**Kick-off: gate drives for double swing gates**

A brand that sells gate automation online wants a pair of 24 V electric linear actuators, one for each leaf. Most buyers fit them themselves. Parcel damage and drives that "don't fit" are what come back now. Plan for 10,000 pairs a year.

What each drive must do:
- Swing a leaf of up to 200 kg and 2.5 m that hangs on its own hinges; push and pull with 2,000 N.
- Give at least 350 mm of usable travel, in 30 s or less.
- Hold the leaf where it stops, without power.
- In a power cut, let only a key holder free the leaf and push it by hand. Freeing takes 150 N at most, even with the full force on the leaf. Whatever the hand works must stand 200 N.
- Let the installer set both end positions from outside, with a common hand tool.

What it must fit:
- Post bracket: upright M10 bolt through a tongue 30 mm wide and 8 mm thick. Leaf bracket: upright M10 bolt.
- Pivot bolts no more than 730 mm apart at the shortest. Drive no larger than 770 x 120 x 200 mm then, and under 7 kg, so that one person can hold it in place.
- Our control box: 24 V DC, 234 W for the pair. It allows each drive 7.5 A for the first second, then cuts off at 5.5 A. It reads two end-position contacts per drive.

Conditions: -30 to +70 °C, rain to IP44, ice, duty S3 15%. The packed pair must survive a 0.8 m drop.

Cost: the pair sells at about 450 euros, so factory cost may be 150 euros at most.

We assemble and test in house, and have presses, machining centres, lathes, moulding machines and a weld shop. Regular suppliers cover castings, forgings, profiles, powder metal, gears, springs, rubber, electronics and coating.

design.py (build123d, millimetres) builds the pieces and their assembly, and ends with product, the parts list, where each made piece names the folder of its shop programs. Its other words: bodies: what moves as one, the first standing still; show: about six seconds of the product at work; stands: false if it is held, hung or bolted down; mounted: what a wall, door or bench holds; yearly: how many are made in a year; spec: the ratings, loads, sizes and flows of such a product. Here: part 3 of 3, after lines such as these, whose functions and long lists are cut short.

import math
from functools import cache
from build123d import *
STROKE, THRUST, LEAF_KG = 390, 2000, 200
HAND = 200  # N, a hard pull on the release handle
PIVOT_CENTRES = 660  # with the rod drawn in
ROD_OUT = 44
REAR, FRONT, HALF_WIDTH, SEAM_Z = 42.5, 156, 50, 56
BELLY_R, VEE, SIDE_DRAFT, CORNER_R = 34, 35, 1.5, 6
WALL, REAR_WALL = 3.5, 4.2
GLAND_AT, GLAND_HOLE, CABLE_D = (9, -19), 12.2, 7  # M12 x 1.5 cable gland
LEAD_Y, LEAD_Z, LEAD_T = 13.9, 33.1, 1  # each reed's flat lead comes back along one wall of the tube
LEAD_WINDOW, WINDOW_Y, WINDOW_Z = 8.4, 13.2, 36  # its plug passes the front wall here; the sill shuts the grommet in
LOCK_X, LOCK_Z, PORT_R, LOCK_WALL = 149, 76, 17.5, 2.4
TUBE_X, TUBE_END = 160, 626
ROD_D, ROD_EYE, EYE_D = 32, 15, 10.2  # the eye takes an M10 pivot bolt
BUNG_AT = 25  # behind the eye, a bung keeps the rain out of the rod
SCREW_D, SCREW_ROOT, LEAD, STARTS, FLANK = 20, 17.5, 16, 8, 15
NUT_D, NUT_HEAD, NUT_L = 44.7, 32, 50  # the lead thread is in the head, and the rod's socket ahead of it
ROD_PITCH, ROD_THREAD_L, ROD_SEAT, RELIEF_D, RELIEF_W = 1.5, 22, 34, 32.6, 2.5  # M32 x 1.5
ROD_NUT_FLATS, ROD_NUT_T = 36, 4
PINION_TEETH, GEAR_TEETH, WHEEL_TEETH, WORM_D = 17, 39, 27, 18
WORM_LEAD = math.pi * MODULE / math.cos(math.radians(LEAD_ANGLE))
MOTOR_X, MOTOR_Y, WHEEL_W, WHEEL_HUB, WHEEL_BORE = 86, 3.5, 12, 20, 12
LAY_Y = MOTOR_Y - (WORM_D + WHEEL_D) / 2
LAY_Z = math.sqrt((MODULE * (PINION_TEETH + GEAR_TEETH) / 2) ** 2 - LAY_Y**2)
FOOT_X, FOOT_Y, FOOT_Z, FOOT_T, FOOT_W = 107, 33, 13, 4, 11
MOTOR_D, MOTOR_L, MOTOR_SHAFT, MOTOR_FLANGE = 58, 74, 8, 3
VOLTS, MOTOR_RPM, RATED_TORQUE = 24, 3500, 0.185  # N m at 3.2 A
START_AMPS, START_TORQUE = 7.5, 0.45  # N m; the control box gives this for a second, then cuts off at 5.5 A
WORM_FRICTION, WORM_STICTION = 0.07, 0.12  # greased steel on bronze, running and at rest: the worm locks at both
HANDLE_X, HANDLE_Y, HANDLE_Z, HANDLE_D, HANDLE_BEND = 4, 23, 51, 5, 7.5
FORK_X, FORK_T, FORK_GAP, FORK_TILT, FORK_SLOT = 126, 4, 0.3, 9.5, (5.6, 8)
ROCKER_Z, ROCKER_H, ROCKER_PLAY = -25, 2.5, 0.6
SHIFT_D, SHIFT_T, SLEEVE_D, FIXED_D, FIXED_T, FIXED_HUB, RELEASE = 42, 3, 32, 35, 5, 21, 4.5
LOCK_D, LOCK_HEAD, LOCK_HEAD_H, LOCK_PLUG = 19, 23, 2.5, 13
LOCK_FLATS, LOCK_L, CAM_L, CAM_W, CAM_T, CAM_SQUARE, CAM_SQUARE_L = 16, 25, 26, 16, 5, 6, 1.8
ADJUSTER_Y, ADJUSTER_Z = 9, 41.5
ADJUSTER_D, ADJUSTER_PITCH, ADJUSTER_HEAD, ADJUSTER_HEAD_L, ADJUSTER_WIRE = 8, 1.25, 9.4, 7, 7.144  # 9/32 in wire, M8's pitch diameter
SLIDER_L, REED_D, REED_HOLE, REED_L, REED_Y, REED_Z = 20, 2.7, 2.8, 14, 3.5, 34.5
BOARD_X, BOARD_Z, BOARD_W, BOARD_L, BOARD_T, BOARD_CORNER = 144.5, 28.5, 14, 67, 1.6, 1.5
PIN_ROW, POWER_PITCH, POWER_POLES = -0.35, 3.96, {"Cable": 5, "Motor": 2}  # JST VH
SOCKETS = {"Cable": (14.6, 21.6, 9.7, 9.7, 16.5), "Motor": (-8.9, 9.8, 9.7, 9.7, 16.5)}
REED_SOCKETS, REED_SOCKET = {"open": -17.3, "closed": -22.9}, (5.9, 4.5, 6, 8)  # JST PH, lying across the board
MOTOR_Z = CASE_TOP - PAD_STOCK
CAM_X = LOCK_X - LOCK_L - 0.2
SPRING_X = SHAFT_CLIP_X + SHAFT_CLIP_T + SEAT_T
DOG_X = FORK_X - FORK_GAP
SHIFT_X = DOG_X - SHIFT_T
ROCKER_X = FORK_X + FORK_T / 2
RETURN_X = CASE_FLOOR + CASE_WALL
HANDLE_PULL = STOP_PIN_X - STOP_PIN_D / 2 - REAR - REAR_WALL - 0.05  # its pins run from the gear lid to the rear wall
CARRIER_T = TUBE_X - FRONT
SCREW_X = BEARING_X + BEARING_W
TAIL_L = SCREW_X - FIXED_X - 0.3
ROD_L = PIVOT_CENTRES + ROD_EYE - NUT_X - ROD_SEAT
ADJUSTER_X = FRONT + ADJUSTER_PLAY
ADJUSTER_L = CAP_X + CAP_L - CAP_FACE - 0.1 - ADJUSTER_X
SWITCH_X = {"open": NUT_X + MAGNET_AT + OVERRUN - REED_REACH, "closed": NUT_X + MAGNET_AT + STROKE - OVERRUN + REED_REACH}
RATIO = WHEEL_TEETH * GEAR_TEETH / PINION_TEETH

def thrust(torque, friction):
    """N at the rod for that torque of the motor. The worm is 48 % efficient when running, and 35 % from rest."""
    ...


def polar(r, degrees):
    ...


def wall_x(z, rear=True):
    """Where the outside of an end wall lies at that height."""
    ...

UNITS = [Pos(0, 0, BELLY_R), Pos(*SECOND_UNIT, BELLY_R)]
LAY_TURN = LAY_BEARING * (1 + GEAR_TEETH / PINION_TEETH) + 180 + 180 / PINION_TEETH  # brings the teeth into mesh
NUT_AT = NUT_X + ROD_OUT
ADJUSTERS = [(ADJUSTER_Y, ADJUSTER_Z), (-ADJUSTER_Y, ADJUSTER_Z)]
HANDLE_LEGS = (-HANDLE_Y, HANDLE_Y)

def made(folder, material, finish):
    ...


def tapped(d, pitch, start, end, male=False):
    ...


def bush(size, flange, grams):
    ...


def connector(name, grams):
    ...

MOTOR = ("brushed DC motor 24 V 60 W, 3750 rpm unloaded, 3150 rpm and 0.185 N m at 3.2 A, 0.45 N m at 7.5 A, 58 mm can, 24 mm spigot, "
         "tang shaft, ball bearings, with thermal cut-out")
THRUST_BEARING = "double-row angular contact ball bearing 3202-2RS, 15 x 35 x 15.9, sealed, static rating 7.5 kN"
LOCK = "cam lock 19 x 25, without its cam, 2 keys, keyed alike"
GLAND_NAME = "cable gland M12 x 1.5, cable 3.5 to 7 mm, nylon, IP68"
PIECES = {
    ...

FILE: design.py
    "Adjusting screw": made("adjusting_screw", "stainless steel 304",
                            "stainless steel") | {"threads": [tapped(ADJUSTER_D, ADJUSTER_PITCH, [0, 0, 0],
                                    [0, 0, ADJUSTER_L - ADJUSTER_HEAD_L - 2], True)]},
    "Switch slider": made("switch_slider", "PA6", "white plastic") | {"threads": [tapped(ADJUSTER_D, ADJUSTER_PITCH,
            [ADJUSTER_Y, ADJUSTER_Z, -SLIDER_L / 2], [ADJUSTER_Y, ADJUSTER_Z, SLIDER_L / 2])]},
    "Terminal board": made("terminal_board", "FR4", "green"),
    "Motor": {"bought": MOTOR, "material": "steel", "finish": "zinc steel", "grams": 520},
    "Motor armature": {"bought": MOTOR, "material": "steel", "finish": "copper", "grams": 380},
    "Worm wheel": {"bought": "throated worm wheel, module 1.25, 27 teeth, for an 18 mm right-hand single-start worm, bore 12 H7 with keyway, CuSn12",
                   "material": "phosphor bronze", "finish": "bronze", "grams": 95},
    "Lock barrel": {"bought": LOCK, "material": "zinc die-cast", "finish": "black paint", "grams": 25,
                    "threads": [tapped(LOCK_D, 1, [0, 0, 0], [0, 0, -LOCK_L], True)]},
    "Lock plug": {"bought": LOCK, "material": "zinc die-cast", "finish": "black paint", "grams": 22,
                  "threads": [tapped(4, 0.7, [0, 0, CAM_X - LOCK_X - CAM_SQUARE_L], [0, 0, CAM_X - LOCK_X + 6])]},
    "Cam screw": {"bought": "ISO7380 M4x10"},
    "Lock nut": {"bought": LOCK, "material": "zinc steel", "finish": "zinc steel", "grams": 3.2,
                 "threads": [tapped(LOCK_D, 1, [0, 0, 0], [0, 0, 3])]},
    "Cable gland": {"bought": GLAND_NAME, "material": "pa6", "finish": "black plastic", "grams": 2,
                    "threads": [tapped(12, 1.5, [0, 0, 1], [0, 0, -7], True)]},
    "Gland seal": {"bought": GLAND_NAME, "material": "rubber", "finish": "black rubber", "grams": 0.6},
    "Gland dome nut": {"bought": GLAND_NAME, "material": "pa6", "finish": "black plastic", "grams": 1.3},
    "Gland nut": {"bought": "locknut M12 x 1.5, 15 across flats, nickel-plated brass", "material": "brass", "finish": "nickel", "grams": 2,
                  "threads": [tapped(12, 1.5, [0, 0, 0], [0, 0, 2.8])]},
    "Rod nut": {"bought": "locknut M32 x 1.5, 36 across flats, nickel-plated brass", "material": "brass", "finish": "nickel", "grams": 10,
                "threads": [tapped(ROD_D, ROD_PITCH, [0, 0, 0], [0, 0, ROD_NUT_T])]},
    "Bearing inner ring": {"bought": THRUST_BEARING, "material": "bearing steel 100Cr6", "finish": "steel", "grams": 20},
    "Bearing outer ring": {"bought": THRUST_BEARING, "material": "bearing steel 100Cr6", "finish": "steel", "grams": 48},
    "Upper inner ring": {"bought": "BEARING 6901"},
    "Upper outer ring": {"bought": "BEARING 6901"},
    "Lower inner ring": {"bought": "BEARING 696"},
    "Lower outer ring": {"bought": "BEARING 696"},
    "Bore circlip": {"bought": "bore circlip DIN 472 35 x 1.5, groove 37 x 1.6", "material": "spring steel", "finish": "blackened spring steel",
                     "grams": 3.3, "flexible": True},
    "Shaft circlip": {"bought": "shaft circlip DIN 471 12 x 1, groove 11.5 x 1.1", "material": "spring steel", "finish": "blackened spring steel",
                      "grams": 0.5, "flexible": True},
    "Pivot bush": bush("10 x 12 x 7", 18, 0.6),
    "Shaft bush": bush("8 x 10 x 7.5", 15, 0.5),
    "Output bush": bush("12 x 14 x 9", 20, 0.8),
    "Lead grommet": {"bought": "slit cable grommet 2 x 5.2 x 4, rubber EPDM", "material": "rubber EPDM", "finish": "black rubber", "grams": 0.1},
    "Keeper washer": {"bought": "NYLON M6"},
    "Wiper": {"bought": "rod wiper seal 32 x 42 x 7, polyurethane u-cup", "material": "polyurethane", "finish": "black rubber", "grams": 4},
    "Friction ring": {"bought": "ORING 7x1.5"},
    "Magnet": {"bought": "MAGNET 6x3"},
    "Reed switch": {"bought": "potted reed switch 2.7 x 14, 2 mT, 30 V 0.25 A, with a flat two-core lead 1 x 2", "material": "pa6",
                    "finish": "black plastic", "grams": 0.3},
    "Wheel key": {"bought": "parallel key DIN6885 A 4 x 4 x 10, steel C45", "material": "steel C45", "finish": "bright steel", "grams": 1.15},
    "Stop pin": {"bought": "slotted spring pin ISO 8752 2 x 16, heavy duty, 2.82 kN", "material": "spring steel", "finish": "oiled spring steel",
                 "grams": 0.24, "flexible": True},
    "End washer": {"bought": "heavy washer DIN 7349 M6, 17 x 3, zinc steel", "material": "mild steel", "finish": "zinc steel", "grams": 4.6},
    "Spring seat": {"bought": "repair washer 12.5 x 40 x 1.5, zinc steel", "material": "mild steel", "finish": "zinc steel", "grams": 13.4},
    # All machine screws are bought with a thread-locking patch.
    "End screw": {"bought": "ISO7380 M6x16", "finish": "zinc steel"},
    "Collar bolt": {"bought": "ISO7380 M5x12", "finish": "stainless steel"},
    "Handle nut": {"bought": "ISO7040 M5"},
    "Lid screw": {"bought": "ISO7380 M3x10"},
    "Motor screw": {"bought": "ISO7380 M4x10"},
    "Cover screw": {"bought": "TAPPING 3.9x16", "finish": "stainless steel"},  # with five lobes round a pin; its driver comes with the keys
    "Foot screw": {"bought": "TAPPING 3.9x16"},
    "Tube screw": {"bought": "TAPPING 3.9x25", "finish": "stainless steel"},
    "Cap screw": {"bought": "TAPPING 3.9x19", "material": "stainless steel 304", "finish": "blackened steel"},
    "Board screw": {"bought": "TAPPING 2.9x13"},
    "Cable socket": connector("keyed board socket JST B5P-VH-FB-B, 5 poles, 250 V 10 A", 1.5),
    "Motor socket": connector("keyed board socket JST B2P-VH-FB-B, 2 poles, 250 V 10 A", 0.7),
    "Reed socket": connector("keyed board socket JST B2B-PH-K, 2 poles, 100 V 2 A", 0.15),
    "Cable plug": connector("crimp plug JST VHR-5N, 5 poles, 250 V 10 A", 1.8),
    "Motor plug": connector("crimp plug JST VHR-2N, 2 poles, 250 V 10 A", 0.8),
    "Reed plug": connector("crimp plug JST PHR-2, 2 poles, 100 V 2 A", 0.15),
}
COUNTS = {"Cover screw": 4, "Lid screw": 4, "Shaft bush": 3, "Shaft circlip": 3, "Foot screw": 3}
COUNTS |= dict.fromkeys(["Pivot bush", "Collar bolt", "Tube screw", "Cap screw", "End washer", "End screw", "Motor screw", "Board screw",
                         "Adjusting screw", "Friction ring", "Switch slider", "Reed switch", "Reed socket", "Reed plug", "Lead grommet",
                         "Keeper washer", "Handle nut", "Stop pin", "Fork spring"], 2)
X, Y, Z, BACK, NEAR, UNDER = [1, 0, 0], [0, 1, 0], [0, 0, 1], [-1, 0, 0], [0, -1, 0], [0, 0, -1]

def actuator(n):
    """Bodies, joints, wiring and order of assembly of the first (0) or second (1) actuator."""

    def one(piece, k=0):
        return f"{piece}-{n * COUNTS.get(piece, 1) + k + 1}"

    def every(*pieces):
        return [one(piece, k) for piece in pieces for k in range(COUNTS.get(piece, 1))]

    def own(name):
        return f"{name} {n + 1}"

    def at(x, y=0, z=0):
        return list(UNITS[n].position + Vector(x, y, z))

    def joint(name, kind, place, axis=X, on="frame", **more):
        return {"name": own(name), "type": kind, "on": on, "moves": own(name), "at": at(*place), "axis": axis, **more}

    def put(copies, way=None, travel=None, **more):
        return {"put": [copies] if isinstance(copies, str) else copies, **({"from": way, "travel": travel} if way else {}), **more}

    def group(name, *steps):
        return {"group": own(name), "steps": list(steps)}

    def wire(d, colour, *points):
        return {"d": d, "finish": colour, "through": [[p[2] if len(p) > 2 else "frame", at(*p[0]), p[1]] for p in points]}

    ends = list(enumerate(SWITCH_X))
    sockets, plugs = every("Cable socket", "Motor socket", "Reed socket"), every("Cable plug", "Motor plug", "Reed plug")
    bodies = {
        own("rod"): every("Push rod", "Rod plug", "Rod bung", "Drive nut", "Rod nut", "Guide key", "Magnet"),
        own("screw"): every("Lead screw", "Tip guide", "End washer", "End screw", "Bearing inner ring", "Fixed coupling", "Output shaft", "Spur gear",
                            "Coupling hub", "Spring seat", "Coupling spring") + every("Shaft circlip")[:2],
        own("coupling"): every("Sliding coupling"),
        own("layshaft"): every("Layshaft", "Wheel key", "Worm wheel"),
        own("motor"): every("Motor armature", "Worm", "Upper inner ring", "Lower inner ring") + [one("Shaft circlip", 2)],
        own("release"): every("Release handle", "Stop pin", "Handle nut", "Fork spring"),
        own("fork"): every("Release fork"),
        own("lock"): every("Lock plug", "Lock cam", "Cam screw"),
        **{own(f"{end} adjuster"): [one("Adjusting screw", k), one("Friction ring", k)] for k, end in ends},
        **{own(f"{end} switch"): [one("Switch slider", k), one("Reed switch", k)] for k, end in ends},
    }
    joins = [
        *[[copy, one("Housing"), "press"] for copy in every("Pivot bush")],
        *[[one("Shaft bush", k), one(seat), "press"] for k, seat in enumerate(("Gear lid", "Gear lid", "Gear case"))],
        *[[one(a), one(b), "press"] for a, b in (
            ("Output bush", "Gear case"), ("Rod plug", "Push rod"), ("Rod bung", "Push rod"), ("Guide key", "Drive nut"),
            ("Outer tube", "Housing"), ("Upper inner ring", "Worm"), ("Lower inner ring", "Worm"), ("Bearing inner ring", "Lead screw"),
            ("Bearing outer ring", "Bearing carrier"))],
        *[[pin, one("Release handle"), "press"] for pin in every("Stop pin")],
        [one("Magnet"), one("Guide key"), "glue"],
        *[[one("Reed switch", k), one("Switch slider", k), "glue"] for k, end in ends],
        *[[socket, one("Terminal board"), "solder"] for socket in sockets],
        *[[plug, socket, "press"] for plug, socket in zip(plugs, sockets)],  # the plugs latch in their sockets
    ]
    lowest, highest = FRONT + CARRIER_T + SLIDER_L / 2, TUBE_END - SLIDER_L / 2
    joints = [
        joint("rod", "slide", (NUT_AT,), range=[-ROD_OUT, STROKE - ROD_OUT]),
        joint("screw", "hinge", (SCREW_X,)),
        joint("layshaft", "hinge", (MOTOR_X, LAY_Y, LAY_Z)),
        joint("motor", "hinge", (MOTOR_X, MOTOR_Y, MOTOR_Z), Z),
        joint("lock", "hinge", (LOCK_X, 0, LOCK_Z), BACK, range=[0, 90], holds_by=[one("Lock plug"), one("Lock barrel")]),
        joint("release", "slide", (FORK_X, 0, HANDLE_Z), range=[-HANDLE_PULL, 0], after={own("lock"): 90}),
        joint("fork", "hinge", (ROCKER_X, 0, ROCKER_Z), NEAR, range=[0, FORK_TILT]),
        joint("coupling", "slide", (DOG_X,), on=own("screw"), range=[-RELEASE, 0]),
        *[joint(f"{end} adjuster", "hinge", (TUBE_END, *ADJUSTERS[k]), holds_by=[one("Friction ring", k), one("Front cap")]) for k, end in ends],
        *[joint(f"{end} switch", "slide", (SWITCH_X[end], *ADJUSTERS[k]), range=[lowest - SWITCH_X[end], highest - SWITCH_X[end]])
          for k, end in ends],
    ]
    stops = [
        {"joint": own("rod"), "at": -ROD_OUT, "between": [one("Drive nut"), one("Bearing carrier")]},
        {"joint": own("rod"), "at": STROKE - ROD_OUT, "between": [one("Drive nut"), one("Tip guide")]},
        {"joint": own("release"), "at": 0, "between": [one("Stop pin"), one("Gear lid")]},
        {"joint": own("release"), "at": -HANDLE_PULL, "between": [one("Stop pin"), one("Housing")]},
        {"joint": own("coupling"), "at": -RELEASE, "between": [one("Sliding coupling"), one("Spring seat")]},
        {"joint": own("coupling"), "at": 0, "between": [one("Sliding coupling"), one("Coupling hub")]},
        *[{"joint": own(f"{end} switch"), "at": x - SWITCH_X[end], "between": [one("Switch slider", k), one(stop)]} for k, end in ends
          for x, stop in ((lowest, "Bearing carrier"), (highest, "Front cap"))],
    ]
    couples = [
        {"follows": own("screw"), "drive": own("rod"), "ratio": -360 / LEAD, "between": [one("Lead screw"), one("Drive nut")], "starts": STARTS},
        {"follows": own("layshaft"), "drive": own("screw"), "ratio": -GEAR_TEETH / PINION_TEETH, "between": [one("Layshaft"), one("Spur gear")]},
        {"follows": own("motor"), "drive": own("layshaft"), "ratio": -WHEEL_TEETH, "between": [one("Worm"), one("Worm wheel")]},
        *[{"follows": own(f"{end} switch"), "drive": own(f"{end} adjuster"), "ratio": -ADJUSTER_PITCH / 360,
           "between": [one("Switch slider", k), one("Adjusting screw", k)]} for k, end in ends],
    ]
    order = [
        put(one("Housing"), Z if n else None, 200),
        put(one("Pivot bush", 0), Z, 15),
        put(one("Pivot bush", 1), UNDER, 15),
        put(every("Cable gland", "Gland seal", "Gland dome nut"), BACK, 20),
        put(one("Gland nut"), X, 10),
        group("handle", put(one("Release handle")), put(one("Stop pin", 0), NEAR, 20), put(one("Stop pin", 1), Y, 20)),
        group("lid", put(one("Gear lid")), put([one("Shaft bush", 0), one("Shaft bush", 1)], X, 12)),
        group("worm", put(one("Worm")), put(every("Upper inner ring", "Upper outer ring"), Z, 15), put(one("Shaft circlip", 2), Z, 10),
              put(every("Lower inner ring", "Lower outer ring"), UNDER, 10)),
        group("layshaft", put(one("Layshaft")), put(one("Wheel key"), [0, *polar(1, LAY_TURN)], 10), put(one("Worm wheel"), X, 30)),
        group("output", put(one("Output shaft")), put(one("Spur gear"), BACK, 25)),
        group("gearbox", put(one("Gear case")), put([one("Output bush"), one("Shaft bush", 2)], BACK, 45),
              put("@" + own("layshaft"), BACK, 50), put("@" + own("output"), BACK, 80), put("@" + own("lid"), BACK, 15),
              put(every("Lid screw"), BACK, 20),
              put("@" + own("worm"), Z, 55, lead=WORM_LEAD, at=at(MOTOR_X, MOTOR_Y)), put(every("Motor", "Motor armature"), Z, 15),
              put(every("Motor screw"), Z, 20),
              put(one("Shaft circlip", 0), X, 35), put(one("Spring seat"), X, 35), put(one("Coupling spring"), X, 35),
              put(one("Sliding coupling"), X, 30), put(one("Coupling hub"), X, 30), put(one("Shaft circlip", 1), X, 15),
              put("@" + own("handle"), BACK, 90), put(every("Fork spring"), X, 45), put(one("Release fork"), X, 20),
              put(every("Handle nut"), X, 15)),
        put("@" + own("gearbox"), Z, 100),
        put(every("Foot screw"), Z, 60),
        group("nut", put(one("Drive nut")), put(one("Guide key"), Z, 15), put(one("Magnet"), Z, 10)),
        group("carrier", put(one("Bearing carrier")), put(every("Bearing inner ring", "Bearing outer ring"), X, 25), put(one("Bore circlip"), X, 20)),
        *[group(f"{end} switch", put(one("Adjusting screw", k)), put(one("Friction ring", k), X, 15),
                put(one("Switch slider", k), BACK, SWITCH_X[end] - ADJUSTER_X + SLIDER_L), put(one("Reed switch", k), BACK, 25)) for k, end in ends],
        group("cap", put(one("Front cap")), put(one("Ice scraper"), BACK, 35), put(one("Wiper"), BACK, 35), put(one("Rod bush"), BACK, 30)),
        # The switches go in from the tube's rear end, and their leads trail out of it with their plugs on.
        group("tube", put(one("Outer tube")), put("@" + own("cap"), X, 40), put(every("Cap screw"), X, 35),
              *[put("@" + own(f"{end} switch"), BACK, ADJUSTER_L + 10) for k, end in ends]),
        group("rod", put(one("Push rod")), put(one("Rod nut"), BACK, 30)),
        group("arm", put(one("Lead screw")), put("@" + own("nut"), BACK, NUT_AT + NUT_L - SCREW_X + TAIL_L + 5, lead=LEAD, at=at(NUT_AT)),
              put("@" + own("carrier"), BACK, 45), put(one("Fixed coupling"), BACK, 15), put(one("End washer", 1), BACK, 10),
              put(one("End screw", 1), BACK, 25),
              put(one("Tip guide"), X, 15), put(one("End washer", 0), X, 10), put(one("End screw", 0), X, 25), put("@" + own("rod"), X, STROKE + 10),
              put("@" + own("tube"), X, ROD_L + 100), put(every("Tube screw"), BACK, 30),
              put(one("Lead grommet", 0), Y, 15), put(one("Lead grommet", 1), NEAR, 15),
              put(one("Rod bung"), X, BUNG_AT + 15), put(one("Rod plug"), X, 15)),
        put("@" + own("arm"), X, 55),
        put(one("Thrust key"), Z, 75),  # past the reed leads, which lie in the wall's grooves
        put(one("Collar bolt", 0), NEAR, 30),
        put(one("Collar bolt", 1), Y, 30),
        group("board", put(one("Terminal board")), put(sockets, Z, 15)),
        put(every("Keeper washer"), Z, 40),
        put("@" + own("board"), Z, 60),
        put(every("Board screw"), Z, 50),
        put(plugs, Z, 40),
        group("cover", put(one("Cover")), put(every("Lock barrel", "Lock plug"), X, 35), put(one("Lock nut"), BACK, 30),
              put(one("Lock cam"), BACK, 10), put(one("Cam screw"), BACK, 12)),
        put("@" + own("cover"), Z, 100),
        put(every("Cover screw"), UNDER, 100),
    ]

    plug_z = {name: BOARD_Z + BOARD_T + size[4] for name, size in SOCKETS.items()}
    gland_y, gland_z = GLAND_AT
    inlet = wall_x(gland_z) + 7
    # Supply: the control box, a cabinet of its own, gives each actuator a fused 24 V DC, rated 4.9 A: 7.5 A for the second of
    # starting, and after that its shunt cuts off at 5.5 A, which is the full thrust. Its relays reverse the motor and short it to
    # stop it, its stop input cuts it off, and it reads both reed switches at 24 V, 10 mA.
    # One five-core cable, 0.75 mm2, passes the gland to the cable socket: brown and blue feed the motor, white is the
    # open switch, yellow the closed switch and green their common.
    # From the board, red and black go to the motor and a flat two-core lead with its own plug to each reed switch. The worm is the brake.
    cables = [wire(CABLE_D, "black rubber", ((inlet, gland_y, gland_z), BACK), ((20, gland_y, gland_z), BACK), ((-4, gland_y + 24, gland_z - 1), Y),
                   ((22, gland_y + 52, -27), X), ((60, gland_y + 54, CABLE_D / 2 - BELLY_R), X))]
    for k, colour in enumerate(("brown rubber", "blue rubber", "white rubber", "green rubber", "yellow rubber")):
        pole, dy, dz = SOCKETS["Cable"][0] + POWER_PITCH * (k - 2), *polar(1.7, 72 * k)
        beside = [((x, y + dy, z + dz), X) for x, y, z in ((66, 37, -4), (FOOT_X, 41.4, 3))]  # between gear case and wall, outside the pillar
        cables.append(wire(2, colour, ((inlet, gland_y + dy, gland_z + dz), X), ((inlet + 6, 19 + dy, -15 + dz), [0, 1, 0.7]), *beside,
                           ((133 + dz, 37 + dy, 26), [0.4, -0.2, 1]), ((BOARD_X + dz, (pole + 32) / 2, 56 - 1.5 * k), [0.2, -1, 0.2]),
                           ((BOARD_X, pole, plug_z["Cable"]), UNDER)))
    for k, colour in enumerate(("red rubber", "black rubber")):
        outlet = Vector(MOTOR_X, MOTOR_Y, MOTOR_Z + 8) + Vector(*polar(MOTOR_D / 2 + 2, 30)) + Vector(*polar(4 * k - 2, 120))
        cables.append(wire(2.2, colour, (tuple(outlet), [*polar(1, 30), 0]), ((130, 16 + 3 * k, 64), [1, -0.4, -0.1]),
                           ((BOARD_X - 4, 2 + 3 * k, 60), [0.3, -1, -0.4]),
                           ((BOARD_X, SOCKETS["Motor"][0] + POWER_PITCH * (0.5 - k), plug_z["Motor"]), UNDER)))
    for k, end in ends:  # each lead stands on edge in its duct, in a flat loop that rolls along under the shelf as its switch is set
        side, bend, radius, groove = 1 - 2 * k, (SWITCH_X[end] + TUBE_END) / 2, (LEAD_Y - REED_Y) / 2, FRONT - WALL - 0.2
        for core, colour in ((-LEAD_T / 2, "grey rubber"), (LEAD_T / 2, "white rubber")):  # its two cores, side by side
            z, pole = LEAD_Z + core, (BOARD_X + PIN_ROW + 2 * core, REED_SOCKETS[end], BOARD_Z + BOARD_T + REED_SOCKET[3])
            cables.append(wire(LEAD_T, colour, ((SWITCH_X[end] + REED_L / 2, side * REED_Y, REED_Z + core), X, own(f"{end} switch")),
                               ((bend, side * REED_Y, z), X), ((bend + radius, side * (REED_Y + radius), z), [0, side, 0]),
                               ((bend, side * LEAD_Y, z), BACK), ((FRONT, side * LEAD_Y, z), BACK),
                               ((groove, side * LEAD_Y + core, WINDOW_Z + 1), Z), ((groove - 2, side * LEAD_Y - 5, z + 12), [-0.2, -1, 0]),
                               ((pole[0] + 3, pole[1] + 1, pole[2] + 7), [-1, -0.5, -0.4]), (pole, UNDER)))

    return {
        "bodies": bodies, "joins": joins, "joints": joints, "stops": stops, "couples": couples, "order": order, "cables": cables,
        "followers": [{"joint": own("fork"), "between": [one("Release fork"), one("Handle nut")], "toward": -1},
                      {"joint": own("coupling"), "between": [one("Sliding coupling"), one("Release fork")], "toward": 1}],
        "springs": [{"copy": one("Coupling spring"), "from": [own("screw"), at(SPRING_X)], "to": [own("coupling"), at(SHIFT_X)]},
                    *[{"copy": one("Fork spring", k), "from": ["frame", at(RETURN_X, y, HANDLE_Z)], "to": [own("fork"), at(FORK_X, y, HANDLE_Z)]}
                      for k, y in enumerate(HANDLE_LEGS)]],
        "drives": [{"joint": own("rod"), "by": every("Motor", "Motor armature"), "rated": round(thrust(RATED_TORQUE, WORM_FRICTION), -2),
                    "peak": min(THRUST, round(thrust(START_TORQUE, WORM_STICTION), -2)), "speed": round(MOTOR_RPM / RATIO * LEAD / 60)}],
        # The rod only swings this leaf, whose own hinges carry its weight
        "tools": [{"on": one("Push rod"), "at": at(PIVOT_CENTRES + ROD_OUT), "payload_kg": LEAF_KG}],
        "carries": [{"on": [one("Push rod")], "newtons": THRUST, "way": way} for way in (X, BACK)],
    }


FIRST, SECOND = actuator(0), actuator(1)

product = {
    "name": "Swing gate actuators, pair",
    "yearly": 10000,
    "pieces": PIECES,
    "bodies": {"frame": [], **FIRST["bodies"], **SECOND["bodies"]},
    **{key: FIRST[key] + SECOND[key] for key in FIRST if key != "bodies"},
    "show": [
        {"move": {"rod 1": STROKE - ROD_OUT, "rod 2": STROKE - ROD_OUT}, "seconds": 2},
        {"move": {"rod 1": -ROD_OUT, "rod 2": -ROD_OUT}, "seconds": 2.2},
        {"move": {"lock 1": 90, "lock 2": 90}, "seconds": 0.6},
        {"move": {"release 1": -HANDLE_PULL, "release 2": -HANDLE_PULL}, "seconds": 0.6},
        {"move": {"lock 1": 0, "lock 2": 0}, "seconds": 0.6},
    ],
    "stands": False,
    "mounted": ["Housing-1", "Housing-2"],  # each swings on the post's pivot bolt, and the leaf's bolt carries the rod's end
    "spec": {"grams": 10000, "volts": VOLTS, "watts": 234, "ip": 44,
             "loads": [{"joint": f"{name} {n}", "newtons": force} for name, force in (("rod", THRUST), ("release", HAND)) for n in (1, 2)]},
}
